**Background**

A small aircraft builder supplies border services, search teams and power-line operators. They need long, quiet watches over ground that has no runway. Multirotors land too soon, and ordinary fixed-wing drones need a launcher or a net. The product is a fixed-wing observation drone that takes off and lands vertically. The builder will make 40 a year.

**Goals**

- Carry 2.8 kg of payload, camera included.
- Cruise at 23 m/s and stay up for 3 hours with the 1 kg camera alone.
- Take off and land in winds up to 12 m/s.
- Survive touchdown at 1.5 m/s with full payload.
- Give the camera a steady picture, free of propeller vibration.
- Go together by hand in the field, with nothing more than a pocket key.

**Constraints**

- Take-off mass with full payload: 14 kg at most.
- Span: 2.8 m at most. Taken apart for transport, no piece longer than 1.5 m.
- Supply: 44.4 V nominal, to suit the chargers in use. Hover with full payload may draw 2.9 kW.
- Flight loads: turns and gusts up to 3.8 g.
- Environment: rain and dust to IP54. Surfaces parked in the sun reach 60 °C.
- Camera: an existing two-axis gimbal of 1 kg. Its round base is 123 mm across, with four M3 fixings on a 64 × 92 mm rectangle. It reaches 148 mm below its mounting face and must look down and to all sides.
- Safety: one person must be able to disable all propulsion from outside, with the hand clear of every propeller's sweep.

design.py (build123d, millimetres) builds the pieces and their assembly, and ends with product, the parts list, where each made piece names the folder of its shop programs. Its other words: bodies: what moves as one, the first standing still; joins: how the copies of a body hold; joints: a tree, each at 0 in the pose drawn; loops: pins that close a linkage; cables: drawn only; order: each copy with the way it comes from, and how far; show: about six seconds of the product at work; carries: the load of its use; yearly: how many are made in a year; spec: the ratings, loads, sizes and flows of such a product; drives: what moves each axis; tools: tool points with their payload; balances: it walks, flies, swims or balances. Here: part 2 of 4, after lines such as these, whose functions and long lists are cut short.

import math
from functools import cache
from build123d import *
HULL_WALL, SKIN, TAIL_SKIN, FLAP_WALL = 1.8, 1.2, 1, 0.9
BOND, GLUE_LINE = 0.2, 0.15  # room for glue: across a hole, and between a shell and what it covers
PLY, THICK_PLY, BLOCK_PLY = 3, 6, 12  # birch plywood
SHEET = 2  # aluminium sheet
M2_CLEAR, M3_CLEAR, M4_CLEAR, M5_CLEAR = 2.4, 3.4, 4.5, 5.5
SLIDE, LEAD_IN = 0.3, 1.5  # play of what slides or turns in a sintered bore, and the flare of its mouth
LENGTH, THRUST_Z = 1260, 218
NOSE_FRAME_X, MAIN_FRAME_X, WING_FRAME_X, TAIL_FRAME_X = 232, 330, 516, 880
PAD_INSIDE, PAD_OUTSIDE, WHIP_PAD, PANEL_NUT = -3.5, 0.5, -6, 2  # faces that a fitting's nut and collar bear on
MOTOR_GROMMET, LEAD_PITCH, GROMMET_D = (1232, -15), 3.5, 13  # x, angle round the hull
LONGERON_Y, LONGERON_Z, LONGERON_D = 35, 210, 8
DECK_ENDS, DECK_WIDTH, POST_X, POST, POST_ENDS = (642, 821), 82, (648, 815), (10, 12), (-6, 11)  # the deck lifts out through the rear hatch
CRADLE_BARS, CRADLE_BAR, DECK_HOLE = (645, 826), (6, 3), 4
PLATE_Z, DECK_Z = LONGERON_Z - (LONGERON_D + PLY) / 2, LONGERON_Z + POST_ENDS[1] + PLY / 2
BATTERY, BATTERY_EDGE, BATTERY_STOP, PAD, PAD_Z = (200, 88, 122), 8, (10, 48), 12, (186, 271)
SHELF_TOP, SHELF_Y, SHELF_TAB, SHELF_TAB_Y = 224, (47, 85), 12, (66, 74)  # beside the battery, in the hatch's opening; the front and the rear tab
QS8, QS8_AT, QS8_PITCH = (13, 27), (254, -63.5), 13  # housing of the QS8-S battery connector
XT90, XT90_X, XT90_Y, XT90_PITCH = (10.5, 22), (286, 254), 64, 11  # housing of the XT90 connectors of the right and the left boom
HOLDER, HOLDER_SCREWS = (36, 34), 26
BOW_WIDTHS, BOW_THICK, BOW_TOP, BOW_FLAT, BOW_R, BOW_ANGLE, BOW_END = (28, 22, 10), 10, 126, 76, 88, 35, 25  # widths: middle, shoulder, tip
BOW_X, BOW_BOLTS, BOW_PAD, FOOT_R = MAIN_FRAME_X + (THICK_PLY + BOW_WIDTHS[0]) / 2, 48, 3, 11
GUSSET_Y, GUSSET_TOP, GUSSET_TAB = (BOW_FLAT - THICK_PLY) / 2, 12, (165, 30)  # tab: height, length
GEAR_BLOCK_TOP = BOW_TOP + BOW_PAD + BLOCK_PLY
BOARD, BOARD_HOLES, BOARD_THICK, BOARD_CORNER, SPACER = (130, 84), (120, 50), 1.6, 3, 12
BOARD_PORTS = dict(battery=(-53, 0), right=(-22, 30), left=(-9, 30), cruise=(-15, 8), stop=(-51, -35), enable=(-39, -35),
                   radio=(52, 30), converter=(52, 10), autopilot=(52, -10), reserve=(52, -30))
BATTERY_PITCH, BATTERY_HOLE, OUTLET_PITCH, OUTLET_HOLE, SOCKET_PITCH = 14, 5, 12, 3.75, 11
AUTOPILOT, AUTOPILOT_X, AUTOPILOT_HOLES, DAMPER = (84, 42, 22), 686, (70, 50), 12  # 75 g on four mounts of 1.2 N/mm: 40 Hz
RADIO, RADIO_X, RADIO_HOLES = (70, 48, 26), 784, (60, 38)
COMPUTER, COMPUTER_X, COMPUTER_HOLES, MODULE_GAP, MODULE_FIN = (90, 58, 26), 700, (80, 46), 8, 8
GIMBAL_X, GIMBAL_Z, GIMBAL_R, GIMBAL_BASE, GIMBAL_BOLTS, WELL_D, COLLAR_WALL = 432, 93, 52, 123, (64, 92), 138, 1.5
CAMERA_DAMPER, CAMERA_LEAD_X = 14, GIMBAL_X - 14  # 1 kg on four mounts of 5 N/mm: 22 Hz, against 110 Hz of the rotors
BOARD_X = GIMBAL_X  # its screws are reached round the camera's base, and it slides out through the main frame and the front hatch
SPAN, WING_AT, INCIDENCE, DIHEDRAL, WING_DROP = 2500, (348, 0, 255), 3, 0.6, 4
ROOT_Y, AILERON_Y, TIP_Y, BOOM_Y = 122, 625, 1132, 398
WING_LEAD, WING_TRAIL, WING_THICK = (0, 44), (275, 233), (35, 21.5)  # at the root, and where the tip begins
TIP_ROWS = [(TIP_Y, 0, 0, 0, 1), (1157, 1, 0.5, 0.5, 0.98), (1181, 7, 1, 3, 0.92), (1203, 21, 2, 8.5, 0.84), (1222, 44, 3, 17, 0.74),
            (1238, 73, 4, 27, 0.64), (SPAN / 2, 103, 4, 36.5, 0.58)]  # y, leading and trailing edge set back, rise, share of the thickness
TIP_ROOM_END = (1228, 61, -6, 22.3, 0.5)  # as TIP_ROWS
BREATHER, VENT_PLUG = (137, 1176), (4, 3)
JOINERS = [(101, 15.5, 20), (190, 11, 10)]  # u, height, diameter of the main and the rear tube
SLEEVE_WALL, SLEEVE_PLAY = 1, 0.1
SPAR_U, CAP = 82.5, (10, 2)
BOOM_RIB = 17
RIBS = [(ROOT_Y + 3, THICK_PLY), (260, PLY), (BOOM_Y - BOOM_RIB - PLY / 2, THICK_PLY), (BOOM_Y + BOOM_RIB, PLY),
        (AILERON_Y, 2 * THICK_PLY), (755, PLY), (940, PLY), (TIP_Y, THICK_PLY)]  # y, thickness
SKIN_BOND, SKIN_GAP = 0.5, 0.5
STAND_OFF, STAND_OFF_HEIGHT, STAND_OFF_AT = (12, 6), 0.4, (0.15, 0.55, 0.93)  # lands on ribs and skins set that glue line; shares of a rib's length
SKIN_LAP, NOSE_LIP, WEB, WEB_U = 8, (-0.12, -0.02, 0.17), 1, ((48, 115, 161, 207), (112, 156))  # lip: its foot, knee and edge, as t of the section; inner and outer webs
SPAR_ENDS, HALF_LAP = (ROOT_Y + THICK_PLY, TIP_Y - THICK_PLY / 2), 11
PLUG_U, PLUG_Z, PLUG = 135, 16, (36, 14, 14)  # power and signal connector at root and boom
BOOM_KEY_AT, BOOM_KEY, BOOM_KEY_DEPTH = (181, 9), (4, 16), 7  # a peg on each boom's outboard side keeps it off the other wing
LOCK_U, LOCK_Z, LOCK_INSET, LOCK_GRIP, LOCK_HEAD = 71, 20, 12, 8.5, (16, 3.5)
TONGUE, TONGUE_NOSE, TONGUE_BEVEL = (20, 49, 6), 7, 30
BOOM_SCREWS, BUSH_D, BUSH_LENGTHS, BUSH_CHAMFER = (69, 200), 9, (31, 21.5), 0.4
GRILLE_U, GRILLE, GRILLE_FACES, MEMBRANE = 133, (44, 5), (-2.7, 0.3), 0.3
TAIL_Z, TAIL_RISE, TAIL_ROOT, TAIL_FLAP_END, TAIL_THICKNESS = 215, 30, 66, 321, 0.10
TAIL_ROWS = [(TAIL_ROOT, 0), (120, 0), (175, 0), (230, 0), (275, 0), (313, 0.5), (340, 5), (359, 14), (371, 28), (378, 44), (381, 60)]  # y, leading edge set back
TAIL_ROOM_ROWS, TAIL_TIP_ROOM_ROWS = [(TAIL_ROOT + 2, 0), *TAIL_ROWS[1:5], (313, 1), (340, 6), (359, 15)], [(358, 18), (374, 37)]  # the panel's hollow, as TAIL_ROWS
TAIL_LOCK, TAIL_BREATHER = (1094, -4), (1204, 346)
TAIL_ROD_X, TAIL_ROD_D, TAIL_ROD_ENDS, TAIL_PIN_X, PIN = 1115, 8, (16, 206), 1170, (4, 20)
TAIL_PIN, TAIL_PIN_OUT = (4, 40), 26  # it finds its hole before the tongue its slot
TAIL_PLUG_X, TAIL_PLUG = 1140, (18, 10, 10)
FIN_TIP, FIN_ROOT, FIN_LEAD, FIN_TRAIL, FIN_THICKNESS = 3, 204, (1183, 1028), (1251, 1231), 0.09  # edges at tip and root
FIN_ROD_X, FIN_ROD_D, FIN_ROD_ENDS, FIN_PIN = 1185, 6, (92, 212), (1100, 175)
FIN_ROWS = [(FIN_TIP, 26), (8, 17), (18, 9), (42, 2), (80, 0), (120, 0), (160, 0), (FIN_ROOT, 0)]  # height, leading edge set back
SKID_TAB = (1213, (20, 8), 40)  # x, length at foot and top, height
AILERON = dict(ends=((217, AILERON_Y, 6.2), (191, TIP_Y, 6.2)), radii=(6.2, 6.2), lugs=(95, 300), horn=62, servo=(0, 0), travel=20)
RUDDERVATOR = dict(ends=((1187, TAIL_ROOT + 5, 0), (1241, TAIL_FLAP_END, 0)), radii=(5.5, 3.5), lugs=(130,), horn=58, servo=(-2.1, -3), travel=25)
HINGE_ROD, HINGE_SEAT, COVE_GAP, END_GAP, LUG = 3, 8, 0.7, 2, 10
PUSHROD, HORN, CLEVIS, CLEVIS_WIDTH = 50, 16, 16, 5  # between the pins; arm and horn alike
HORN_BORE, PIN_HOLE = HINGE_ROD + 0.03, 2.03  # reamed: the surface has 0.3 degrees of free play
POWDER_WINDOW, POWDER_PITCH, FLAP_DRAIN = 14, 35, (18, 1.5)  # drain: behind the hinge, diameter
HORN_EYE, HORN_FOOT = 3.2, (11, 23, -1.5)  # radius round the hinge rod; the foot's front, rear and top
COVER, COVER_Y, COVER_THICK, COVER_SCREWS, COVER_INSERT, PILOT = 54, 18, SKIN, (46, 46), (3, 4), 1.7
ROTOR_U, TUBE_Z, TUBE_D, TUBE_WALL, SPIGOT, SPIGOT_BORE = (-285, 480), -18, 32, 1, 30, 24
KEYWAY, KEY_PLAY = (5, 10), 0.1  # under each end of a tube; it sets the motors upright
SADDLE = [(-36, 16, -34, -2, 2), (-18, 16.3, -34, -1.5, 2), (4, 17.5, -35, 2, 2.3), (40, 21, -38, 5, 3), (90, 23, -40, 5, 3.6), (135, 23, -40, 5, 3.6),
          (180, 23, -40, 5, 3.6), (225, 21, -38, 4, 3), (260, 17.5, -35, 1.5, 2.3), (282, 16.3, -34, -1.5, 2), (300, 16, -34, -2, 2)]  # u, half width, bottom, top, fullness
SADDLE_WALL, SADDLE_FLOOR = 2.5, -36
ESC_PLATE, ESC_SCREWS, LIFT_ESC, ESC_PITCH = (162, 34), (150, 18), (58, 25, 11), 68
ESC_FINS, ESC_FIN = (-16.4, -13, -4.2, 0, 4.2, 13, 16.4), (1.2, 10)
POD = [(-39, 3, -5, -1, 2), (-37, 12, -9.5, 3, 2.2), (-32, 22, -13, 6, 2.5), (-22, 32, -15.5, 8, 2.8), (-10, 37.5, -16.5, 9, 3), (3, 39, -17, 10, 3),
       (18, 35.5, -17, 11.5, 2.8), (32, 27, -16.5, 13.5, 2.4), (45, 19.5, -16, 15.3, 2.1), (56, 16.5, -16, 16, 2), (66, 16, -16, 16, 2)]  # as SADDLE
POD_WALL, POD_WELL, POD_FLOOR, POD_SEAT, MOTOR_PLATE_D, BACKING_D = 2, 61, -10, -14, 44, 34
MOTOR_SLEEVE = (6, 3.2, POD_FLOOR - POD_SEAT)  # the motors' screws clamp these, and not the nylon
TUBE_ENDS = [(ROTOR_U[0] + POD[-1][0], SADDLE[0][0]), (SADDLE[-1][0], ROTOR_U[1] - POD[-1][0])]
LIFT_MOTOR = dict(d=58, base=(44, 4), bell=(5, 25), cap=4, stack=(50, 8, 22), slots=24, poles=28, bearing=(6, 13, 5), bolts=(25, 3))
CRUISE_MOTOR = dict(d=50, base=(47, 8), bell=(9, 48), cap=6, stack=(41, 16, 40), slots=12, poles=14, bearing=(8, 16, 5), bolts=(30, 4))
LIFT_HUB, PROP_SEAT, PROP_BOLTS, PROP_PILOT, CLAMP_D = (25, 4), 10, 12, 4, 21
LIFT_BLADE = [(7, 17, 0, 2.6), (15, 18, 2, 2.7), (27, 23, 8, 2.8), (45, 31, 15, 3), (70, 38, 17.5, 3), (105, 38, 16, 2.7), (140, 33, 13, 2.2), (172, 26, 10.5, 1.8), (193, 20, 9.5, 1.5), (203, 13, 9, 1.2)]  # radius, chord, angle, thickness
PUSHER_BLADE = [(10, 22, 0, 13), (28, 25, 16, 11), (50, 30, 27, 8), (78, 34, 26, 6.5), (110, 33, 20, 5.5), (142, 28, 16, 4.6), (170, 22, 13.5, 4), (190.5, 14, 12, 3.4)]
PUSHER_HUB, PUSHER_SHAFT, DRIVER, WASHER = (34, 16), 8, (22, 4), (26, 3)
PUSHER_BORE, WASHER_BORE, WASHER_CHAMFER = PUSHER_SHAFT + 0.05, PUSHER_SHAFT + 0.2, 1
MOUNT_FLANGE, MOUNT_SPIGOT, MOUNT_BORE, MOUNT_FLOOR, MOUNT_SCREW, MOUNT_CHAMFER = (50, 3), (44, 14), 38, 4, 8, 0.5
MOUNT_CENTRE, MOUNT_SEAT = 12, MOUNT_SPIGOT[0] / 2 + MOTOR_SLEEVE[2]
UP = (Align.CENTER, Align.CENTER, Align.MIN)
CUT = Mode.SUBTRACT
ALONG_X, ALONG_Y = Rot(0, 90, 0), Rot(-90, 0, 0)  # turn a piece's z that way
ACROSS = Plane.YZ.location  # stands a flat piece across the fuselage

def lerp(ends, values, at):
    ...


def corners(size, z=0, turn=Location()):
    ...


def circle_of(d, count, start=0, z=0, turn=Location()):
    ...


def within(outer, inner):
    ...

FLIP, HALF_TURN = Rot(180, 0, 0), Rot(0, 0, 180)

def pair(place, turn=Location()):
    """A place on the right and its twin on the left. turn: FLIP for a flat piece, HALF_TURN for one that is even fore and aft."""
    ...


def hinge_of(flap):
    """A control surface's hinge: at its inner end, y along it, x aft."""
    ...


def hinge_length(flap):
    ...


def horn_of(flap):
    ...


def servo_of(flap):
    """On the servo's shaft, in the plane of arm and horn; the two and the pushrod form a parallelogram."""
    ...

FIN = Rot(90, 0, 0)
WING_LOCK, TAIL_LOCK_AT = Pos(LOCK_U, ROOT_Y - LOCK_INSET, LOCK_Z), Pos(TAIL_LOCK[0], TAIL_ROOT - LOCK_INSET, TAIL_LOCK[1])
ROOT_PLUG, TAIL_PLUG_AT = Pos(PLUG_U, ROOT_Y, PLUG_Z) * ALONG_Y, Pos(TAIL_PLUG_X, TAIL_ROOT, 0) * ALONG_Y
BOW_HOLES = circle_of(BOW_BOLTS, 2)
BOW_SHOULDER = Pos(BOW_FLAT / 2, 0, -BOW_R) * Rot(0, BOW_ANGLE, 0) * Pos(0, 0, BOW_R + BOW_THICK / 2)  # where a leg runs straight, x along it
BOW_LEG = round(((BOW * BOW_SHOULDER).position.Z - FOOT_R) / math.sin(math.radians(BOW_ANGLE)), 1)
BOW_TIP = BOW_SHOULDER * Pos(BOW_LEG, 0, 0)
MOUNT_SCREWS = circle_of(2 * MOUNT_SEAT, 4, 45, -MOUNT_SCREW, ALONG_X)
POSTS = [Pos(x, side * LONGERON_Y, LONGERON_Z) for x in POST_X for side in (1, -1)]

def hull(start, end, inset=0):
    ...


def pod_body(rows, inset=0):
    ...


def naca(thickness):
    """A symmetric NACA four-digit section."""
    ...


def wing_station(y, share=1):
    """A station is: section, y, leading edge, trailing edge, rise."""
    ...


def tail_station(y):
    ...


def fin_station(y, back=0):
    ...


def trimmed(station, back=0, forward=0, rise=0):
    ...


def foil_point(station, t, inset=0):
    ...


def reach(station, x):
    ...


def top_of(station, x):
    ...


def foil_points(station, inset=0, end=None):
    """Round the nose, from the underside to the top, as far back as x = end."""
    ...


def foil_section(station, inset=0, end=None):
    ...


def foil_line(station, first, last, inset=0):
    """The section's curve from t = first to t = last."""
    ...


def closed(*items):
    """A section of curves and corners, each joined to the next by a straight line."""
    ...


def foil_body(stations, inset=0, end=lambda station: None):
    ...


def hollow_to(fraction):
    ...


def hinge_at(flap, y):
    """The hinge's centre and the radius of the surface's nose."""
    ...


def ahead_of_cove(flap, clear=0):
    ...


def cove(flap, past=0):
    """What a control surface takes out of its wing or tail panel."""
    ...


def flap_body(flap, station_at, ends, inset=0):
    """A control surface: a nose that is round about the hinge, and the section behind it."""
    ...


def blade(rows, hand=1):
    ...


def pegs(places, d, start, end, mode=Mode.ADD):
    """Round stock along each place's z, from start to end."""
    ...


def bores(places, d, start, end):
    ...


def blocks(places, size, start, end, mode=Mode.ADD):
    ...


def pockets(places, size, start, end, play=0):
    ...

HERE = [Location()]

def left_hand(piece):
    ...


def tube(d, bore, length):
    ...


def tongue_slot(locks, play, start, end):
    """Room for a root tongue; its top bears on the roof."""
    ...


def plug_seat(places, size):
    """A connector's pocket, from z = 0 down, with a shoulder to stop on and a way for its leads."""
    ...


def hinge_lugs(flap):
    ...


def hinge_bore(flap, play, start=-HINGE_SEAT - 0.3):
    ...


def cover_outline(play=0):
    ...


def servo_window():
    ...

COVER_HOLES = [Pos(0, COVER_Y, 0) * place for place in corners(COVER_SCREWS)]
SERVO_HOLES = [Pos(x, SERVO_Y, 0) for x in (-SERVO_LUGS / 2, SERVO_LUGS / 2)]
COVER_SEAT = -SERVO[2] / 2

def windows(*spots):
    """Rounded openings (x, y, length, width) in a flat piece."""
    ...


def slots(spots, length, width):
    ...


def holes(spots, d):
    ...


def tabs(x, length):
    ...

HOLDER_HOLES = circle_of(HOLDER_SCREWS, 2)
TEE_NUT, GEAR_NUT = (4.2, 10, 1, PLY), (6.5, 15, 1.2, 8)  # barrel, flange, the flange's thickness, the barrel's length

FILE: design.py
def shelf(side):
    """Beside the battery, with a tab in the nose frame and one in the main frame."""
    with Locations(((NOSE_FRAME_X + MAIN_FRAME_X) / 2, side * sum(SHELF_Y) / 2)):
        Rectangle(MAIN_FRAME_X - NOSE_FRAME_X - THICK_PLY, SHELF_Y[1] - SHELF_Y[0])
    with Locations(*[(x, side * y) for x, y in zip((NOSE_FRAME_X, MAIN_FRAME_X), SHELF_TAB_Y)]):
        Rectangle(THICK_PLY, SHELF_TAB)


@cache
def make_right_shelf():  # holds the booms' sockets
    with BuildPart() as part:
        with BuildSketch():
            shelf(1)
            slots([(x, XT90_Y) for x in XT90_X], XT90[0] + BOND, XT90[1] + BOND)
        extrude(amount=THICK_PLY / 2, both=True)
    return part.part


@cache
def make_left_shelf():  # the battery's socket and its leads are laid in from the side
    with BuildPart() as part:
        with BuildSketch():
            shelf(-1)
            slots([(QS8_AT[0], QS8_AT[1] + 5)], QS8[0] + 1, QS8[1] + 11)
            windows((MAIN_FRAME_X - 12, -SHELF_Y[0], 70, 38))
            holes(within([Pos(QS8_AT)], HOLDER_HOLES), TEE_NUT[0])
        extrude(amount=THICK_PLY / 2, both=True)
    return part.part


BOARD_POSTS = [Pos(BOARD_X, 0, 0) * place for place in corners(BOARD_HOLES)]
GIMBAL_POSTS = [Pos(GIMBAL_X, 0, 0) * place for place in corners(GIMBAL_BOLTS)]
AUTOPILOT_POSTS = [Pos(AUTOPILOT_X, 0, 0) * place for place in corners(AUTOPILOT_HOLES)]
RADIO_POSTS = [Pos(RADIO_X, 0, 0) * place for place in corners(RADIO_HOLES)]
COMPUTER_POSTS = [Pos(COMPUTER_X, 0, 0) * place for place in corners(COMPUTER_HOLES)]


@cache
def make_payload_plate():
    front, rear, narrow, wide = MAIN_FRAME_X + THICK_PLY / 2, WING_FRAME_X - PLY / 2, LONGERON_Y + 6, WELL_D / 2 + 7
    edge = [(front, narrow), (front + 23, narrow), (front + 55, wide), (rear - 30, wide), (rear, wide - 25)]
    with BuildPart() as part:
        with BuildSketch():
            Polygon(*[(x, -y) for x, y in edge], *edge[::-1], align=None)
            tabs(MAIN_FRAME_X, THICK_PLY)
            tabs(WING_FRAME_X, PLY)
            holes(BOARD_POSTS, M3_CLEAR)
            holes(GIMBAL_POSTS, TEE_NUT[0])
            holes([(CAMERA_LEAD_X, 0)], GROMMET_D)
        extrude(amount=PLY / 2, both=True)
    return part.part


@cache
def make_deck():
    with BuildPart() as part:
        with BuildSketch():
            with Locations((sum(DECK_ENDS) / 2, 0)):
                RectangleRounded(DECK_ENDS[1] - DECK_ENDS[0], DECK_WIDTH, 3)
            holes(AUTOPILOT_POSTS + RADIO_POSTS + COMPUTER_POSTS, M3_CLEAR)
            holes([(post.position.X, post.position.Y) for post in POSTS], DECK_HOLE)
            windows((COMPUTER_X - 4, 0, 80, 32))
        extrude(amount=PLY / 2, both=True)
    return part.part


@cache
def make_deck_cradle():  # the deck's four posts in one piece; it slides along the longerons and stops on the wing frame
    front, rear = WING_FRAME_X + PLY / 2, CRADLE_BARS[1] + CRADLE_BAR[0] / 2
    low = LONGERON_Z + (LONGERON_D + BOND) / 2
    stops = [Pos(front + POST[0] / 2, side * LONGERON_Y, LONGERON_Z) for side in (1, -1)]
    with BuildPart() as part:
        blocks(POSTS, POST, *POST_ENDS)
        blocks(stops, POST, POST_ENDS[0], low + CRADLE_BAR[1] - LONGERON_Z)
        blocks([Pos((front + rear) / 2, side * LONGERON_Y, low) for side in (1, -1)], (rear - front, CRADLE_BAR[0]), -1, CRADLE_BAR[1])
        blocks([Pos(x, 0, low) for x in CRADLE_BARS], (CRADLE_BAR[0], 2 * LONGERON_Y), 0, CRADLE_BAR[1])
        bores([stop * ALONG_X for stop in stops], LONGERON_D + BOND, -POST[0], rear - front)
        bores(POSTS, 4, 0, POST_ENDS[1])
    return part.part


@cache
def make_socket_holder():
    with BuildPart() as part:
        with BuildSketch():
            RectangleRounded(*HOLDER, 4)
            slots(HERE, QS8[0] + BOND, QS8[1] + BOND)
            holes(HOLDER_HOLES, M3_CLEAR)
        extrude(amount=PLY / 2, both=True)
    return part.part


@cache
def make_battery_stop():  # the straps keep the battery down behind it
    with BuildPart() as part:
        with BuildSketch():
            RectangleRounded(*BATTERY_STOP, 2)
        extrude(amount=THICK_PLY / 2, both=True)
    return part.part


@cache
def make_battery_pad():
    with BuildPart() as part:
        with BuildSketch():
            RectangleRounded(76, 22, 3)
        extrude(amount=PAD / 2, both=True)
    return part.part


@cache
def make_landing_bow():
    def face(place, side):
        point = (place * Pos(0, 0, side * BOW_THICK / 2)).position
        return point.X, point.Z
    stations = [BOW_FLAT / 2, *((BOW_SHOULDER * Pos(along, 0, 0)).position.X for along in (0, BOW_LEG - BOW_END, BOW_LEG + 10))]
    edge = [(x, width / 2) for x, width in zip(stations, (*BOW_WIDTHS, BOW_WIDTHS[-1]))]
    edge = [(-x, y) for x, y in edge[::-1]] + edge
    with BuildPart() as part:
        with BuildSketch(Plane.XZ):
            with BuildLine():
                for side, z in ((-1, 0), (1, BOW_THICK)):
                    Line((0, z), (BOW_FLAT / 2, z))
                    TangentArc((BOW_FLAT / 2, z), face(BOW_SHOULDER, side), tangent=(1, 0))
                    Line(face(BOW_SHOULDER, side), face(BOW_TIP, side))
                Line(face(BOW_TIP, -1), face(BOW_TIP, 1))
                mirror(about=Plane.YZ)
            make_face()
        extrude(amount=BOW_WIDTHS[0], both=True)
        with BuildSketch():
            Polygon(*[(x, -y) for x, y in edge], *edge[::-1], align=None)
        extrude(amount=BOW_TOP, both=True, mode=Mode.INTERSECT)
        bores(BOW_HOLES, M5_CLEAR, 0, BOW_THICK)
    return part.part


@cache
def make_bow_pad():  # lets the bow's middle bend
    with BuildPart() as part:
        with BuildSketch():
            RectangleRounded(BOW_FLAT, BOW_WIDTHS[0], 2)
            holes(BOW_HOLES, M5_CLEAR)
        extrude(amount=BOW_PAD / 2, both=True)
    return part.part


@cache
def make_gear_block():  # fills the belly between main frame and camera collar
    with BuildPart() as part:
        with BuildSketch():
            with Locations((0, BOW_WIDTHS[0] / 2)):
                Rectangle(BOW_FLAT, 60, align=(Align.CENTER, Align.MAX))
            holes([(0, BOW_X - GIMBAL_X)], WELL_D + 2 * (COLLAR_WALL + GLUE_LINE))
            holes(BOW_HOLES, GEAR_NUT[0])
        extrude(amount=BLOCK_PLY / 2, both=True)
    return part.part


@cache
def make_gusset():  # leads the landing load from the gear block into the main frame
    front, roof = MAIN_FRAME_X + THICK_PLY / 2, PLATE_Z - PLY / 2
    with BuildPart() as part:
        with BuildSketch():
            Polygon((front, GEAR_BLOCK_TOP), (front + BOW_WIDTHS[0], GEAR_BLOCK_TOP), (front + GUSSET_TOP, roof), (front, roof), align=None)
            with Locations((MAIN_FRAME_X, GUSSET_TAB[0])):
                Rectangle(THICK_PLY, GUSSET_TAB[1])
        extrude(amount=THICK_PLY / 2, both=True)
    return part.part


@cache
def make_pusher_mount():  # firewall and motor mount in one
    with BuildPart() as part:
        pegs(HERE, MOUNT_FLANGE[0], 0, MOUNT_FLANGE[1])
        pegs(HERE, MOUNT_SPIGOT[0], -MOUNT_SPIGOT[1], 0)
        chamfer(part.edges().filter_by(GeomType.CIRCLE).sort_by(Axis.Z)[0], MOUNT_CHAMFER)
        bores(HERE, MOUNT_BORE, -MOUNT_SPIGOT[1], MOUNT_FLANGE[1] - MOUNT_FLOOR)
        bores(HERE, MOUNT_CENTRE, -2, MOUNT_FLANGE[1])
        bores(circle_of(CRUISE_MOTOR["bolts"][0], 4), M4_CLEAR, -2, MOUNT_FLANGE[1])
        bores(MOUNT_SCREWS, 3, -10, 0)  # M3
    return part.part


def skid_tab(play=0):
    x, (foot, top), height = SKID_TAB
    with BuildSketch(mode=Mode.PRIVATE) as tab:
        Polygon((x - play, 1), (x + foot + play, 1), (x + top + play, FIN_TIP + height + play), (x - play, FIN_TIP + height + play), align=None)
    return tab.sketch


@cache
def make_fin():
    def clear_of_hull(body, gap):
        return (FIN * body) - hull(1000, LENGTH, -gap)
    rod, pin = Pos(FIN_ROD_X, 0, 0), Pos(FIN_PIN[0], 0, FIN_PIN[1])
    with BuildPart(mode=Mode.PRIVATE) as room:
        stations = [trimmed(fin_station(y), 2.5, 8)[1:] for y in (FIN_TIP + SKID_TAB[2] + 20, FIN_ROOT - 1)]
        slimmer = [(naca(FIN_THICKNESS - 1.8 * SKIN / (rest[2] - rest[1])), *rest) for rest in stations]
        add(clear_of_hull(foil_body(slimmer, 0, hollow_to(0.85)), 1.7))
        bores([rod], FIN_ROD_D + 3, FIN_ROD_ENDS[0] - 2, FIN_ROOT)
        bores([pin], PIN[0] + 4, -2, PIN[1])
    with BuildPart() as part:
        add(clear_of_hull(foil_body([fin_station(*row) for row in FIN_ROWS]), BOND))
        add(room.part, mode=CUT)
        bores([rod], FIN_ROD_D + BOND, *FIN_ROD_ENDS)
        bores([pin], PIN[0] + BOND, 0, PIN[1])
        bores([Pos(x, 0, 0) for x in (1125, 1155)], 7, FIN_PIN[1], FIN_ROOT)  # lets the powder out
        extrude(FIN * skid_tab(BOND), (SHEET + BOND) / 2, both=True, mode=CUT)
    return part.part


@cache
def make_skid():  # wear shoe under the fin
    with BuildPart() as part:
        with BuildSketch():
            front, rear = fin_station(*FIN_ROWS[0])[2:4]
            Polygon((front + 7, 0), (rear - 2, 0), (rear - 1, FIN_TIP), (front + 1, FIN_TIP), align=None)
            add(skid_tab())
        extrude(amount=SHEET / 2, both=True)
    return part.part


# ---------------------------------------------------------------- wing

WING_HOLLOW = 0.95  # of the chord, where there is no aileron
BUSHES = [Pos(u, BOOM_Y, 0) for u in BOOM_SCREWS]
GRILLE_TOP = foil_point(wing_station(BOOM_Y), reach(wing_station(BOOM_Y), GRILLE_U))
GRILLE_AT = Pos(GRILLE_TOP) * Rot(0, 4.7, 0)


INNER_PANEL, OUTER_PANEL = (ROOT_Y + SKIN_GAP, AILERON_Y - SKIN_GAP), (AILERON_Y + SKIN_GAP, TIP_Y - SKIN_GAP)
INNER_WEBS = [(u, ends) for u in WEB_U[0] for ends in ((RIBS[0][0], RIBS[2][0]), (RIBS[3][0], RIBS[4][0]))]
OUTER_WEBS = list(zip(WEB_U[1], ((RIBS[4][0], TIP_Y), (RIBS[5][0], TIP_Y))))  # the rear one begins beyond the servo


def along_wing(span, section):
    return Solid.make_loft([section(wing_station(y)) for y in span])


def rear_wall(station, end):
    """Where the hollow of an upper skin ends."""
    return foil_point(station, reach(station, end(station)), SKIN).X


def spar_lands(span, floor, roof):
    """One in each bay, between a skin and its spar cap."""
    def section(station):
        y, front = station[1], SPAR_U - CAP[0] / 2
        return closed(*[Vector(u, y, z(y)) for u, z in ((front, floor), (front + STAND_OFF[1], floor), (front + STAND_OFF[1], roof), (front, roof))])
    bays = [(a[0] + b[0]) / 2 for a, b in zip(RIBS, RIBS[1:])]
    return [along_wing((y - STAND_OFF[0] / 2, y + STAND_OFF[0] / 2), section) for y in bays if span[0] < y < span[1]]


def upper_skin(span, end, rebate=0):
    """From the leading edge over the top, with the trailing edge; the lower skin lies in its rebate, or against its wall."""
    def section(station):
        y, trail, wall, roof = station[1], station[3], rear_wall(station, end), SKIN + GLUE_LINE
        foot = [(trail, 0), (wall + rebate, 0), *[(wall + rebate, roof), (wall, roof)] * bool(rebate)]
        return closed(foil_line(station, 0, 1), *[Vector(u, y, z) for u, z in foot], foil_line(station, reach(station, end(station)), 0, SKIN))

    def over_cap(rise):
        return lambda y: cap_height(y) + CAP[1] + SKIN_BOND + rise

    with BuildPart(mode=Mode.PRIVATE) as skin:
        add(along_wing(span, section))
        add(spar_lands(span, over_cap(-STAND_OFF_HEIGHT), over_cap(SKIN - 0.3)))
    return skin.part


def lower_skin(span, end, rebate, webs):
    """The underside, with a lip inside each seam and webs that keep its flat from buckling; all are open at the ribs."""
    def edge(station):
        return rear_wall(station, end) + rebate - GLUE_LINE

    def section(station):
        return closed(foil_line(station, -0.003, -0.5), *[Vector(edge(station), station[1], z) for z in (0, SKIN)], foil_line(station, -0.5, -0.003, SKIN))

    def nose_lip(station):
        foot, knee, top = NOSE_LIP
        return closed(foil_line(station, foot, knee, SKIN / 2), foil_line(station, knee, top, SKIN + GLUE_LINE), foil_line(station, top, foot, SKIN + GLUE_LINE + WEB))

    def upright(station, rear, top):
        foot = foil_point(station, -reach(station, rear)).Z + SKIN / 2
        return closed(*[Vector(u, station[1], z) for u, z in ((rear, foot), (rear, top), (rear - WEB, top), (rear - WEB, foot))])

    with BuildPart(mode=Mode.PRIVATE) as lips:
        add(along_wing(span, nose_lip))
        add([along_wing(ends, lambda station: upright(station, u, min(top_of(station, u - WEB), top_of(station, u)) - SKIN - SKIN_BOND)) for u, ends in webs])
        if not rebate:
            add(along_wing(span, lambda station: upright(station, edge(station) - 0.05, SKIN_LAP)))
        for y, thickness in RIBS:
            pockets([Pos(SPAR_U, y, 0)], (400, thickness + 2), -1, 40)
    with BuildPart(mode=Mode.PRIVATE) as skin:
        add(along_wing(span, section))
        add(lips.part)
        add(spar_lands(span, lambda y: SKIN / 2, lambda y: SKIN + STAND_OFF_HEIGHT))
    return skin.part


@cache
def make_right_inner_skin():
    with BuildPart(mode=Mode.PRIVATE) as rod_seat:
        add(foil_body([wing_station(y) for y in (AILERON_Y - HINGE_SEAT - 2, INNER_PANEL[1] - 0.1)], SKIN / 2, hollow_to(WING_HOLLOW + 0.01)))
        blocks([Pos(ahead_of_cove(AILERON)(wing_station(AILERON_Y)) + 35, AILERON_Y, 0)], (70, 40), SKIN + BOND, 40, Mode.INTERSECT)
    with BuildPart() as part:
        add(upper_skin(INNER_PANEL, hollow_to(WING_HOLLOW), SKIN_LAP))
        add(rod_seat.part)
        hinge_bore(AILERON, BOND)
        bores(BUSHES, BUSH_D + BOND, -1, 50)
        with BuildSketch(GRILLE_AT):
            SlotOverall(GRILLE[0] + BOND, GRILLE[1] + BOND)
        extrude(amount=4, both=True, mode=CUT)
    return part.part


@cache
def make_right_inner_lower_skin():
    with BuildPart() as part:
        add(lower_skin(INNER_PANEL, hollow_to(WING_HOLLOW), SKIN_LAP, INNER_WEBS))
        pegs(BUSHES, BUSH_D + STAND_OFF[1], SKIN / 2, SKIN + STAND_OFF_HEIGHT)  # under the hardpoints
        bores(BUSHES, BUSH_D + 2 * SKIN_BOND, -1, 3)
        pockets([Pos(PLUG_U, BOOM_Y, 0)], PLUG, -1, 3, BOND)
        bores([Pos(0, BOOM_Y, 0) * Pos(BOOM_KEY_AT)], BOOM_KEY[0] + 1, -1, 3)
    return part.part


@cache
def make_right_outer_skin():
    with BuildPart() as part:
        add(upper_skin(OUTER_PANEL, ahead_of_cove(AILERON)))
        add(cove(AILERON, 2), mode=CUT)
        hinge_lugs(AILERON)
        hinge_bore(AILERON, BOND)
    return part.part


@cache
def make_right_outer_lower_skin():
    with BuildPart() as part:
        add(lower_skin(OUTER_PANEL, ahead_of_cove(AILERON), 0, OUTER_WEBS))
        extrude(servo_of(AILERON) * Pos(0, 0, -10) * cover_outline(0.3), 7, mode=CUT)
    return part.part


TIP_STATIONS = [trimmed(wing_station(y, share), lead, -trail, rise) for y, lead, trail, rise, share in (*TIP_ROWS, TIP_ROOM_END)]
TIP_VENT = Pos(*BREATHER, lerp([row[0] for row in TIP_ROWS[1:3]], [top_of(station, BREATHER[0]) for station in TIP_STATIONS[1:3]], BREATHER[1]))
TAIL_VENT = Pos(*TAIL_BREATHER, top_of(tail_station(TAIL_BREATHER[1]), TAIL_BREATHER[0]))


@cache
def make_right_tip():
    *stations, room_end = TIP_STATIONS
    walls = zip([wing_station(TIP_Y - 3), *stations[1:4], room_end], (SKIN - 0.1, SKIN, SKIN, SKIN + 0.2, 0))
    with BuildPart(mode=Mode.PRIVATE) as room:
        add(Solid.make_loft([foil_section(station, wall, hollow_to(0.85)(station)) for station, wall in walls]))
        pockets([Pos(ahead_of_cove(AILERON)(stations[0]) + 35, TIP_Y, 0)], (70, 2 * HINGE_SEAT + 4), -5, 40)
    with BuildPart() as part:
        add(foil_body(stations))
        add(room.part, mode=CUT)
        hinge_bore(AILERON, BOND)
        bores([TIP_VENT], VENT_PLUG[0] + BOND, -4, 4)
    return part.part


def horn_foot(play=0, depth=HORN_EYE):
    """What lies inside the control surface: an eye round the hinge rod, and a foot behind it."""
    _, rear, top = HORN_FOOT
    with BuildSketch(mode=Mode.PRIVATE) as foot:
        Circle(HORN_EYE + play)
        Polygon((0, -depth), (rear + play, -depth), (rear + play, top + play), (0, HORN_EYE + play), align=None)
        if play:
            Polygon((0, 0), (-HORN_EYE - play, 0), (-HORN_EYE - play, -depth), (0, -depth), align=None)
    return foot.sketch

def control_surface(flap, station_at, ribs):
    inner, outer = flap["ends"][0][1] + END_GAP, flap["ends"][1][1] - END_GAP
    hinge = hinge_of(flap)
    bulkheads = sorted([(y, LUG + 6) for y in flap["lugs"]] + [(flap["horn"], SHEET + 5)] + [(y, 1.2) for y in ribs])
    walls = [END_GAP + 4, *(y + side * width / 2 for y, width in bulkheads for side in (-1, 1)), hinge_length(flap) - END_GAP - 4]
    with BuildPart(mode=Mode.PRIVATE) as room:
        add(flap_body(flap, station_at, (inner + 3, outer - 3), FLAP_WALL))
        for y, width in bulkheads:
            pockets([hinge * Pos(20, y, 0)], (90, width), -20, 20)
    with BuildPart() as part:
        add(flap_body(flap, station_at, (inner, outer)))
        add(room.part, mode=CUT)
        hinge_bore(flap, SLIDE)
        for k, y in enumerate(flap["lugs"]):  # the first lug locates it, the next floats
            r = hinge_at(flap, (hinge * Pos(0, y, 0)).position.Y)[1]
            pockets([hinge * Pos(-2.7, y, 0)], (12, LUG + 0.6 + 1.4 * k), -0.7 * r, 0.7 * r)
        extrude(horn_of(flap) * Rot(90, 0, 0) * horn_foot(BOND / 2, 12), (SHEET + BOND) / 2, both=True, mode=CUT)
        for start, end in zip(walls[::2], walls[1::2]):  # each chamber: windows in the nose to brush the powder out, and a drain
            count = max(1, round((end - start) / POWDER_PITCH))
            for k in range(count):
                window = hinge * Pos(-5, lerp((0, count), (start, end), k + 0.5), 0)
                r = hinge_at(flap, window.position.Y)[1]
                pockets([window], (10, POWDER_WINDOW), -0.4 * r, 0.4 * r)
            bores([hinge * Pos(FLAP_DRAIN[0], start + 7, 0)], FLAP_DRAIN[1], -10, min(0, 2 - hinge.position.Z))
    return part.part


@cache
def make_right_aileron():
    return control_surface(AILERON, wing_station, (195, 410))


@cache
def make_right_ruddervator():
    return control_surface(RUDDERVATOR, tail_station, (190,))


def cap_height(y):
    """The underside of the upper spar cap, which runs straight."""
    return lerp(SPAR_ENDS, [top_of(wing_station(end), SPAR_U - CAP[0] / 2) - SKIN - SKIN_BOND - CAP[1] for end in SPAR_ENDS], y)


CAP_FLOOR = SKIN + SKIN_BOND


def joiner_height(k, y):
    return (JOINERS[k][1] + WING_DROP) / math.cos(math.radians(DIHEDRAL)) - y * math.tan(math.radians(DIHEDRAL))


def rib(number):
    y, thickness = RIBS[number - 1]
    station = wing_station(y + thickness / 2)
    end = ahead_of_cove(AILERON, 4 * BOND)(station) if y >= AILERON_Y else hollow_to(WING_HOLLOW - 0.02)(station)
    lands = [lerp((0, 1), (station[2], end), share) for share in STAND_OFF_AT]
    steps = [station[2], *(u + side * STAND_OFF[0] / 2 for u in lands for side in (-1, 1)), end + 1]

    def outline(inset):
        points = [(p.X, p.Z) for p in foil_points(station, inset, end)]
        with BuildSketch(mode=Mode.PRIVATE) as section:
            with BuildLine():
                Spline(*points)
                Line(points[-1], points[0])
            make_face()
        return section.sketch

    def lightening(front, rear):
        floor = foil_point(station, -reach(station, front)).Z + 5
        roof = min(top_of(station, front + 3), top_of(station, rear)) - 5
        windows(((front + rear) / 2, (floor + roof) / 2, rear - front, roof - floor))

    with BuildPart() as part:
        with BuildSketch():
            add(outline(SKIN + SKIN_BOND - STAND_OFF_HEIGHT))
            for front, rear in zip(steps[::2], steps[1::2]):
                slots([((front + rear) / 2, 0)], rear - front, 2 * WING_THICK[0])
            add(outline(SKIN + SKIN_BOND))
            if 1 < number < len(RIBS):
                slots([(SPAR_U, CAP_FLOOR + CAP[1] - 5), (SPAR_U, cap_height(y + thickness / 2) + 5)], CAP[0] + BOND, 10)
                slots([(SPAR_U, HALF_LAP / 2)], PLY + BOND, HALF_LAP)
            for k, (u, _, d) in enumerate(JOINERS):
                if y < BOOM_Y:
                    holes([(u, joiner_height(k, y))], d + 2 * SLEEVE_WALL + 2 * BOND)
            if number < len(RIBS):
                lightening(station[2] + 16, 55 if y < AILERON_Y else 73)
            if number == 1:
                slots([(PLUG_U, PLUG_Z)], PLUG[0] + BOND, PLUG[1] + BOND)
                slots([(LOCK_U - BOND / 2 + 1.5, LOCK_Z)], TONGUE[0] + BOND + 3, TONGUE[2] + BOND)
            elif y < AILERON_Y:
                lightening(118, 170)
            else:
                lightening(96, 134)
                lightening(141, end - 22)
        extrude(amount=min(thickness, THICK_PLY) / 2, both=True)
    return part.part


@cache
def make_root_rib():
    return rib(1)


@cache
def make_inner_rib():
    return rib(2)


@cache
def make_inner_boom_rib():
    return rib(3)


@cache
def make_outer_boom_rib():
    return rib(4)


@cache
def make_splice_rib():  # two lie side by side, one under each skin's end
    return rib(5)


@cache
def make_servo_rib():
    return rib(6)


@cache
def make_outer_rib():
    return rib(7)


@cache
def make_tip_rib():
    return rib(8)


@cache
def make_spar_web():
    floor = CAP_FLOOR + CAP[1]
    with BuildPart() as part:
        with BuildSketch():
            Polygon(*[(y, floor) for y in SPAR_ENDS], *[(y, cap_height(y)) for y in SPAR_ENDS[::-1]], align=None)
            for y, thickness in RIBS[1:-1]:
                slots([(y, HALF_LAP + 20)], thickness + BOND, 40)
            holes([(y, (floor + cap_height(y)) / 2) for y in (465, 515, 565, 670, 710, 800, 845, 890, 990, 1040, 1090)], 10)
        extrude(amount=PLY / 2, both=True)
    return part.part


def hardpoint(front, rear, bush, socket=False):  # carries a boom's screw between the boom ribs
    with BuildPart() as part:
        with BuildSketch():
            with Locations(((front + rear) / 2, 0)):
                Rectangle(rear - front, 2 * BOOM_RIB - PLY)
            holes([(bush, 0)], BUSH_D + BOND)
            if socket:
                slots([(PLUG_U, 0)], PLUG[0] + BOND, PLUG[1] + BOND)
                windows((165, 0, 14, 15))
                holes([BOOM_KEY_AT], BOOM_KEY[0] + 1)
        extrude(amount=BLOCK_PLY / 2, both=True)
    return part.part


@cache
def make_front_hardpoint():
    return hardpoint(54, SPAR_U - CAP[0] / 2 - BOND, BOOM_SCREWS[0])


@cache
def make_rear_hardpoint():
    return hardpoint(112, 213, BOOM_SCREWS[1], socket=True)


@cache
def make_right_servo_frame():  # lies on the lower skin, between two ribs
    inner, outer, servo = RIBS[4][0] + RIBS[4][1] / 2, RIBS[5][0] - RIBS[5][1] / 2, servo_of(AILERON) * Pos(0, 0, COVER_SEAT)
    with BuildPart() as part:
        blocks([Pos(servo.position.X, (inner + outer) / 2, SKIN)], (COVER + 14, outer - inner), 0, 6)
        pockets([Pos(servo.position.X, (inner + outer) / 2, SKIN)], (COVER + 7, outer - inner - 4), 2, 7)
        with BuildSketch():
            with Locations((servo.position.X, inner + 22)):
                RectangleRounded(50, 30, 8)
        extrude(amount=5, mode=CUT)
        extrude(servo * servo_window(), 3, both=True, mode=CUT)
        pegs(within([servo], COVER_HOLES), COVER_INSERT[0] + 4, 0, COVER_INSERT[1] + 0.5)
        bores(within([servo], COVER_HOLES), COVER_INSERT[0], -1, 6)
    return part.part


@cache
def make_servo_cover():
    with BuildPart() as part:
        extrude(Pos(0, 0, COVER_SEAT) * cover_outline(), -COVER_THICK)
        pegs(SERVO_HOLES, 6, COVER_SEAT, 1)
        bores(SERVO_HOLES, PILOT, COVER_SEAT + 0.5, 1)
        bores(COVER_HOLES, M2_CLEAR, -10, 0)
        pockets(HERE, (17, 4), -10, 0)
    return part.part


@cache
def make_horn():
    front, rear, _ = HORN_FOOT
    with BuildPart() as part:
        with BuildSketch():
            add(horn_foot())
            Polygon((front, -2), (front, -8), (-1.3, 2.7 - HORN), (1.2, -2.75 - HORN), (rear, -9), (rear, -2), align=None)
            holes(HERE, HORN_BORE)
            with Locations((0, -HORN)):
                Circle(3.1)
            holes([(0, -HORN)], PIN_HOLE)
        extrude(amount=SHEET / 2, both=True)
    return part.part


def tongue_blank():
    width, length, thickness = TONGUE
    with BuildPart() as part:
        with BuildSketch() as outline:
            with Locations((0, length / 2 - TONGUE_NOSE)):
                Rectangle(width, length)
            chamfer(outline.vertices().group_by(Axis.Y)[0], 3)
            holes(HERE, 4)  # M4
            holes([(0, 22), (0, 33)], 6)  # keys for the glue
        extrude(amount=thickness / 2, both=True)
    return part.part


@cache
def make_tongue():
    with BuildPart() as part:
        add(tongue_blank())
        pockets([Rot(0, turn, 0) * Pos(0, -TONGUE_NOSE, TONGUE[2] / 2 - LEAD_IN) * Rot(TONGUE_BEVEL, 0, 0) for turn in (0, 180)], (TONGUE[0] + 2, 10), 0, 3)
    return part.part


def bush(length):
    with BuildPart() as part:
        pegs(HERE, BUSH_D, 0, length)
        chamfer(part.edges().filter_by(GeomType.CIRCLE), BUSH_CHAMFER)
        bores(HERE, M5_CLEAR, 0, length)
    return part.part


@cache
def make_front_bush():
    return bush(BUSH_LENGTHS[0])


@cache
def make_rear_bush():
    return bush(BUSH_LENGTHS[1])


@cache
def make_grille():  # vents wing and boom
    with BuildPart() as part:
        with BuildSketch(Plane.XY.offset(GRILLE_FACES[0])):
            SlotOverall(*GRILLE)
            with GridLocations(6.5, 0, 6, 1):
                Rectangle(5, 2, mode=CUT)
        extrude(amount=GRILLE_FACES[1] - GRILLE_FACES[0])
    return part.part


@cache
def make_vent_membrane():  # keeps the rain out under the grille
    with BuildPart() as part:
        with BuildSketch():
            SlotOverall(*GRILLE)
        extrude(amount=MEMBRANE)
    return part.part


# ---------------------------------------------------------------- tail panels

@cache
def make_right_tail_panel():
    stations = [trimmed(tail_station(y), back) for y, back in TAIL_ROWS]
    rod, pin, servo = Pos(TAIL_ROD_X, 0, 0) * ALONG_Y, Pos(TAIL_PIN_X, 0, 0) * ALONG_Y, servo_of(RUDDERVATOR)
    ribs, pin_end = [Pos(1170, y, 0) for y in (TAIL_ROD_ENDS[1], 275)], TAIL_ROOT + TAIL_PIN[1] - TAIL_PIN_OUT
    with BuildPart(mode=Mode.PRIVATE) as room:
        add(foil_body([trimmed(tail_station(y), back) for y, back in TAIL_ROOM_ROWS], TAIL_SKIN, ahead_of_cove(RUDDERVATOR)))
        add(foil_body([trimmed(tail_station(y), back) for y, back in TAIL_TIP_ROOM_ROWS], FLAP_WALL, ahead_of_cove(RUDDERVATOR, FLAP_WALL)))
        pockets([TAIL_LOCK_AT * Pos(0, 26, 0)], (TONGUE[0] + 4, 36), -20, TONGUE[2] / 2 + 2)
        bores([rod], TAIL_ROD_D + 3, TAIL_ROOT, TAIL_ROD_ENDS[1] + 2)
        bores([pin], TAIL_PIN[0] + 4, TAIL_ROOT, pin_end + 2)
        pockets([TAIL_PLUG_AT], TAIL_PLUG, 0, TAIL_PLUG[2] + 1.5, 3)
        pockets(ribs, (220, 1.2), -20, 20)
        bores([TAIL_VENT], VENT_PLUG[0] + 3, -VENT_PLUG[1], 1)
        pockets([servo * Pos(0, COVER_Y, 0)], (COVER + 3, COVER + 3), -15, COVER_SEAT + 2)
        bores(within([servo], COVER_HOLES), COVER_INSERT[0] + 4, -10, COVER_SEAT + COVER_INSERT[1] + 0.5)
    with BuildPart() as part:
        add(foil_body(stations))
        add(cove(RUDDERVATOR), mode=CUT)
        hinge_lugs(RUDDERVATOR)
        add(room.part, mode=CUT)
        hinge_bore(RUDDERVATOR, BOND, -12)
        bores([rod], TAIL_ROD_D + BOND, 0, TAIL_ROD_ENDS[1])
        bores([pin], TAIL_PIN[0] + BOND, 0, pin_end)
        bores([place * ALONG_Y for place in ribs], 8, -2, 2)
        tongue_slot([TAIL_LOCK_AT], BOND / 2, 0, TONGUE[1] - TONGUE_NOSE + BOND)
        plug_seat([TAIL_PLUG_AT * FLIP], TAIL_PLUG)
        bores([TAIL_VENT], VENT_PLUG[0] + BOND, -4, 4)
        extrude(servo * Pos(0, 0, COVER_SEAT) * cover_outline(0.3), -6, mode=CUT)
        extrude(servo * Pos(0, 0, COVER_SEAT) * servo_window(), 3, mode=CUT)
        bores(within([servo], COVER_HOLES), COVER_INSERT[0], -10, COVER_SEAT + COVER_INSERT[1] + 1)
    return part.part


# ---------------------------------------------------------------- left-hand pieces

@cache
def make_left_inner_skin():
    return left_hand(make_right_inner_skin())


@cache
def make_left_outer_skin():
    return left_hand(make_right_outer_skin())


@cache
def make_left_inner_lower_skin():
    return left_hand(make_right_inner_lower_skin())


@cache
def make_left_outer_lower_skin():
    return left_hand(make_right_outer_lower_skin())


@cache
def make_left_servo_frame():
    return left_hand(make_right_servo_frame())


@cache
def make_left_tip():
    return left_hand(make_right_tip())


@cache
def make_left_aileron():
    return left_hand(make_right_aileron())


@cache
def make_left_tail_panel():
    return left_hand(make_right_tail_panel())


@cache
def make_left_ruddervator():
    return left_hand(make_right_ruddervator())


# ---------------------------------------------------------------- booms

ESC_HOLES = [Pos(PLUG_U, 0, SADDLE_FLOOR) * place for place in corners(ESC_SCREWS)]
SPIGOT_D = TUBE_D - 2 * TUBE_WALL - BOND


def spigot(place):
    """Its key lies toward the place's x."""
    with BuildPart(mode=Mode.PRIVATE) as part:
        with BuildSketch(Plane.XZ):
            Polygon((0, -2), (SPIGOT_D / 2, -2), (SPIGOT_D / 2, SPIGOT - 1), (SPIGOT_D / 2 - 1, SPIGOT), (0, SPIGOT), align=None)
        revolve()
        with BuildSketch(Plane.YZ.offset(SPIGOT_D / 2 - 1)):
            SlotOverall(2 * KEYWAY[1] - 2, KEYWAY[0] - KEY_PLAY, rotation=90)
            slots([(0, -KEYWAY[1] - 1)], KEYWAY[0], 2 * KEYWAY[1])
        extrude(amount=TUBE_WALL + 0.8)
    return place * part.part


@cache
def make_saddle():
    ends = [Pos(SADDLE[0][0], 0, TUBE_Z) * HALF_TURN * ALONG_X, Pos(SADDLE[-1][0], 0, TUBE_Z) * ALONG_X]
    screws, keys = [Pos(u, 0, 0) for u in BOOM_SCREWS], pair(Pos(BOOM_KEY_AT))
    underside = [(p.X - 1.2, p.Z) for p in foil_points(wing_station(BOOM_Y))[8:17]]
    with BuildPart(mode=Mode.PRIVATE) as room:
        add(pod_body(SADDLE[1:-1], SADDLE_WALL))
        blocks([Pos(PLUG_U, 0, 0)], (400, 60), SADDLE_FLOOR + 3, -3, Mode.INTERSECT)
        bores(screws, 13, -12, 0)
        bores(keys, BOOM_KEY[0] + 4, -BOOM_KEY_DEPTH - 2, 0)
        bores(ESC_HOLES, 7, -1, 10)
    with BuildPart() as part:
        add(pod_body(SADDLE))
        add([spigot(end) for end in ends])
        with BuildSketch(Plane.XZ):
            with BuildLine():
                Spline(*underside)
                Polyline(underside[-1], (underside[-1][0], 20), (SADDLE[-1][0], 20), (SADDLE[-1][0], 0), underside[0])
            make_face()
        extrude(amount=30, both=True, mode=CUT)
        pockets([Pos(PLUG_U, 0, SADDLE_FLOOR)], (300, 60), -10, 0)
        add(room.part, mode=CUT)
        bores(ends, SPIGOT_BORE, -24, SPIGOT)
        bores(screws, 6, -13, 1)
        bores(keys, BOOM_KEY[0] + BOND, -BOOM_KEY_DEPTH, 1)
        bores(ESC_HOLES, 2.3, -1, 9)
        pockets([Pos(PLUG_U, 0, 0)], PLUG, -5, 1, BOND)
        pockets([Pos(PLUG_U, 0, SADDLE_FLOOR)], (ESC_PITCH + LIFT_ESC[0] + 10, LIFT_ESC[1] + 2), -1, 5)
    return part.part


LIFT_BOLTS = circle_of(LIFT_MOTOR["bolts"][0], 4, 45)
POD_OUTLETS = circle_of(51, 8, 22.5)  # for the motor's cooling air, and for rain


@cache
def make_pod():
    end = Pos(POD[-1][0], 0, 0) * ALONG_X
    with BuildPart(mode=Mode.PRIVATE) as room:
        add(pod_body(POD[2:-1], POD_WALL))
        bores(HERE, POD_WELL + 2 * POD_WALL, POD_FLOOR - POD_WALL, 30)
        bores(HERE, BACKING_D + 1 + 2 * POD_WALL, -30, 0)
        pockets([Pos(POD[0][0], 0, 0)], (26, 80), -30, 30)
    with BuildPart() as part:
        add(pod_body(POD))
        add(spigot(end))
        add(room.part, mode=CUT)
        bores(HERE, POD_WELL, POD_FLOOR, 30)
        bores([end], SPIGOT_BORE, -14, SPIGOT)
        bores([end], 17, -42, 0)
        bores(LIFT_BOLTS, MOTOR_SLEEVE[0] + BOND, -20, 0)
        bores(HERE, BACKING_D + 1, -20, POD_SEAT)
        bores(POD_OUTLETS, 8, -20, POD_FLOOR + 1)
    return part.part


def boom_tube(ends):
    length = ends[1] - ends[0]
    with BuildPart() as part:
        add(tube(TUBE_D, TUBE_D - 2 * TUBE_WALL, length))
        with BuildSketch(Plane.YZ), Locations((0, 0), (0, length)):
            SlotOverall(2 * KEYWAY[1], KEYWAY[0], rotation=90)
        extrude(amount=TUBE_D, mode=CUT)
    return part.part


@cache
def make_front_tube():
    return boom_tube(TUBE_ENDS[0])


@cache
def make_rear_tube():
    return boom_tube(TUBE_ENDS[1])


@cache
def make_motor_plate():
    with BuildPart() as part:
        with BuildSketch():
            Circle(MOTOR_PLATE_D / 2)
            holes(LIFT_BOLTS, M3_CLEAR)
            holes(HERE, 12)
        extrude(amount=SHEET / 2, both=True)
    return part.part


@cache
def make_backing_plate():  # spreads the motor screws' pull over the pod's floor
    with BuildPart() as part:
        with BuildSketch():
            Circle(BACKING_D / 2)
            holes(LIFT_BOLTS, M3_CLEAR)
            holes(HERE, 12)
        extrude(amount=SHEET / 2, both=True)
    return part.part


def heat_sink_profile():
    with BuildSketch(mode=Mode.PRIVATE) as profile:
        Rectangle(ESC_PLATE[1], SHEET)
        with Locations(*[(y, -(SHEET + ESC_FIN[1]) / 2) for y in ESC_FINS]):
            Rectangle(*ESC_FIN)
    return profile.sketch


@cache
def make_controller_plate():  # cover and heat sink of a boom's two controllers, with 280 cm2 in the open air
    with BuildPart() as part:
        extrude(ACROSS * heat_sink_profile(), ESC_PLATE[0] / 2, both=True)
        bores(corners(ESC_SCREWS), M3_CLEAR, -SHEET, SHEET)
    return part.part


PROP_HOLES = circle_of(PROP_BOLTS, 2)


@cache
def make_clamp_plate():
    with BuildPart() as part:
        with BuildSketch():
            Circle(CLAMP_D / 2)
            holes(PROP_HOLES, M3_CLEAR)
            holes(HERE, PROP_PILOT + 0.3)
        extrude(amount=SHEET / 2, both=True)
    return part.part


# ---------------------------------------------------------------- propellers

def propeller(rows, hub, hand, rise=0):
    with BuildPart(mode=Mode.PRIVATE) as part:
        pegs(HERE, hub[0], -hub[1] / 2, hub[1] / 2)
        with Locations((0, 0, rise)), PolarLocations(0, 2):
            add(blade(rows, hand))
    return part.part


def lift_propeller(hand):
    with BuildPart() as part:
        add(propeller(LIFT_BLADE, LIFT_HUB, hand))
        bores(HERE, PROP_PILOT + 0.05, -5, 5)
        bores(PROP_HOLES, 3.1, -5, 5)
    return part.part


@cache
def make_anticlockwise_propeller():
    return lift_propeller(1)


@cache
def make_clockwise_propeller():
    return lift_propeller(-1)


@cache
def make_pusher_propeller():  # it turns anticlockwise seen from behind, so that its drag tightens the nut
    with BuildPart() as part:
        add(propeller(PUSHER_BLADE, PUSHER_HUB, -1, rise=0.8))
        bores(HERE, PUSHER_BORE, -10, 10)
    return part.part


@cache
def make_propeller_washer():
    with BuildPart() as part:
        pegs(HERE, WASHER[0], 0, WASHER[1])
        chamfer(part.edges().filter_by(GeomType.CIRCLE).sort_by(Axis.Z)[-1], WASHER_CHAMFER)
        bores(HERE, WASHER_BORE, 0, WASHER[1])
    return part.part


@cache
def make_power_board():
    with BuildPart() as part:
        with BuildSketch():
            RectangleRounded(*BOARD, BOARD_CORNER)
            holes(corners(BOARD_HOLES), 3.2)
            holes([Pos(BOARD_PORTS["battery"]) * Pos(0, side * BATTERY_PITCH / 2) for side in (1, -1)], BATTERY_HOLE)  # for the battery's leads
            holes([Pos(BOARD_PORTS[port]) * Pos(0, side * OUTLET_PITCH / 2) for port in ("right", "left", "cruise") for side in (1, -1)], OUTLET_HOLE)
        extrude(amount=BOARD_THICK)
    return part.part


# ---------------------------------------------------------------- standard parts

def socket_head(d, length, head, height, key, button=False):
    with BuildPart() as part:
        with BuildSketch(Plane.XZ):
            crown = [(head / 2, 0.15 * height), (0.41 * head, 0.62 * height), (0.22 * head, height)] if button else [(head / 2, 0.9 * height), (0.45 * head, height)]
            Polygon((0, -length), (0.38 * d, -length), (d / 2, 0.12 * d - length), (d / 2, 0), (head / 2, 0), *crown, (0, height), align=None)
        revolve()
        with BuildSketch(Plane.XY.offset(height)):
            RegularPolygon(key / 2, 6, major_radius=False)
        extrude(amount=-0.55 * height, mode=CUT)
    return part.part


@cache
def button_screw(d, length):  # ISO 7380
    return socket_head(d, length, 1.9 * d, 0.55 * d, {3: 2, 5: 3}[d], button=True)


@cache
def cap_screw(d, length):  # ISO 4762
    return socket_head(d, length, {2: 3.8, 3: 5.5, 4: 7}[d], d, {2: 1.5, 3: 2.5, 4: 3}[d])


@cache
def tapping_screw(d, length):
    head, height = 1.9 * d, 0.83 * d
    with BuildPart() as part:
        with BuildSketch(Plane.XZ):
            Polygon((0, -length), (0.1 * d, -length), (d / 2, 0.8 * d - length), (d / 2, 0), (head / 2, 0), (head / 2, 0.58 * height), (head / 3, height), (0, height), align=None)
        revolve()
        pockets([Location(), Rot(0, 0, 90)], (d, 0.25 * d), height / 2, height)
    return part.part


@cache
def thumb_screw(d, length, head, key=0):
    """Knurled, with a socket for a key, or else a slot for a coin."""
    with BuildPart() as part:
        pegs(HERE, head[0], 0, head[1])
        pegs(HERE, d, -length, 0)
        rims = part.edges().filter_by(GeomType.CIRCLE).sort_by(Axis.Z)
        chamfer([rims[0], rims[-1]], 0.5)
        bores(circle_of(head[0] + 0.4, 18), 1.2, 0, head[1])
        with BuildSketch(Plane.XY.offset(head[1])):
            RegularPolygon(key / 2, 6, major_radius=False) if key else Rectangle(head[0] - 3, 2)
        extrude(amount=-head[1] / 2, mode=CUT)
    return part.part


@cache
def hexagon(across, bore, height):
    with BuildPart() as part:
        with BuildSketch():
            RegularPolygon(across / 2, 6, major_radius=False)
            holes(HERE, bore)
        extrude(amount=height)
    return part.part


@cache
def make_propeller_nut():  # ISO 7040 M8
    with BuildPart() as part:
        add(hexagon(13, PUSHER_SHAFT, 6.8))
        with Locations((0, 0, 6.8)):
            Cone(6.1, 5.2, 2.4, align=UP)
        bores(HERE, PUSHER_SHAFT, 0, 10)
    return part.part


@cache
def hanging(d, bore, length):
    """An insert or a threaded rod: from z = 0 down."""
    with BuildPart() as part:
        add(Pos(0, 0, -length) * tube(d, bore, length))
    return part.part


@cache
def dowel(d, length):  # ISO 2338
    with BuildPart() as part:
        pegs(HERE, d, 0, length)
        chamfer(part.edges().filter_by(GeomType.CIRCLE), d / 10)
    return part.part


@cache
def make_tail_pin():
    with BuildPart() as part:
        pegs(HERE, TAIL_PIN[0], 4, TAIL_PIN[1])
        Cone(0.5, TAIL_PIN[0] / 2, 4, align=UP)
    return part.part


@cache
def tee_nut(size, thread):
    barrel, flange, thickness, length = size
    with BuildPart() as part:
        pegs(HERE, flange, 0, thickness)
        pegs(HERE, barrel, -length, 0)
        bores(HERE, thread, -length, thickness)
    return part.part


def grommet(grip, leads, d):
    """Its groove lies from z = 0 to grip."""
    with BuildPart() as part:
        pegs(HERE, GROMMET_D, 0, grip)
        pegs([Pos(0, 0, z) for z in (-1, grip)], GROMMET_D + 2, 0, 1)
        bores([Pos(0, y, 0) for y in leads], d, -1, grip + 1)
    return part.part


@cache
def make_camera_grommet():
    return grommet(PLY, [0], 2.5)


@cache
def make_motor_grommet():
    return grommet(PAD_OUTSIDE - PAD_INSIDE, [-LEAD_PITCH, 0, LEAD_PITCH], 3)


@cache
def make_damper():  # a hollow ball between two threaded ends
    with BuildPart() as part:
        with Locations((0, 0, DAMPER / 2)):
            Sphere(DAMPER / 2)
            Box(DAMPER + 1, DAMPER + 1, DAMPER - 3, mode=Mode.INTERSECT)
            Sphere(DAMPER / 2 - 1, mode=CUT)
        pegs([Pos(0, 0, z) for z in (0, DAMPER - 3.5)], 8, 0, 3.5)
        bores(HERE, 3, 0, DAMPER)  # M3
    return part.part


@cache
def make_camera_damper():  # its stud stands on z = 0
    with BuildPart() as part:
        with BuildSketch(Plane.XZ):
            with Locations((0, -CAMERA_DAMPER / 2)):
                Rectangle(CAMERA_DAMPER / 2, CAMERA_DAMPER, align=(Align.MIN, Align.CENTER))
            holes([(CAMERA_DAMPER / 2 + 2, -CAMERA_DAMPER / 2)], 11)
        revolve()
        pegs(HERE, 3, 0, 6)  # M3
        bores(HERE, 3, -CAMERA_DAMPER, 5 - CAMERA_DAMPER)  # M3
    return part.part


@cache
def make_clevis():
    with BuildPart() as part:
        blocks([Pos(3, 0, 0)], (12, CLEVIS_WIDTH), -2.5, 2.5)
        pegs([ALONG_X], 4, 9, CLEVIS)
        pockets([Pos(2, 0, 0)], (11, SHEET + BOND), -3, 3)
        bores([ALONG_Y], 2, -3, 3)  # M2 through both cheeks
        bores([ALONG_X], 2, 7, CLEVIS)  # M2
    return part.part


@cache
def joiner(d, bore, length):
    """A tube with a lead-in at each end."""
    with BuildPart() as part:
        pegs(HERE, d, 0, length)
        chamfer(part.edges().filter_by(GeomType.CIRCLE), 0.5)
        bores(HERE, bore, 0, length)
    return part.part


@cache
def make_spar_cap():
    with BuildPart() as part:
        Box(CAP[0], SPAR_ENDS[1] - SPAR_ENDS[0] - 0.1, CAP[1], align=UP)
    return part.part


@cache
def make_foot():
    with BuildPart() as part:
        Sphere(FOOT_R)
        pegs(HERE, 17, 0, 20)
        pockets(HERE, (BOW_THICK, BOW_WIDTHS[-1]), 0, 20)
        bores(HERE, 2, -FOOT_R, 0)
    return part.part


# ---------------------------------------------------------------- bought units

def motor_top(motor):
    return motor["bell"][1] + motor["cap"]


def bearing_seats(motor):
    return [Pos(0, 0, z) for z in (1, motor["bell"][1] - 1 - motor["bearing"][2])]


def stator(motor):
    """Base and bearing tube, with the wound teeth."""
    (base_d, base_h), (stack_d, low, high), (_, seat, width) = motor["base"], motor["stack"], motor["bearing"]
    with BuildPart() as part:
        pegs(HERE, base_d, 0, base_h)
        pegs(HERE, seat + 4, 0, motor["bell"][1] - 1)
        pegs(HERE, 0.6 * stack_d, low, high)
        blocks(circle_of(0.77 * stack_d, motor["slots"]), (0.22 * stack_d, 1.5 * stack_d / motor["slots"]), low - 2, high + 2)
        bores(HERE, seat - 2, 0, motor["bell"][1])
        bores(HERE, seat, 0, 1 + width)
        bores(bearing_seats(motor)[1:], seat, 0, width + 1)
        bores(circle_of(motor["bolts"][0], 4, 45), motor["bolts"][1], 0, base_h)
    return part.part
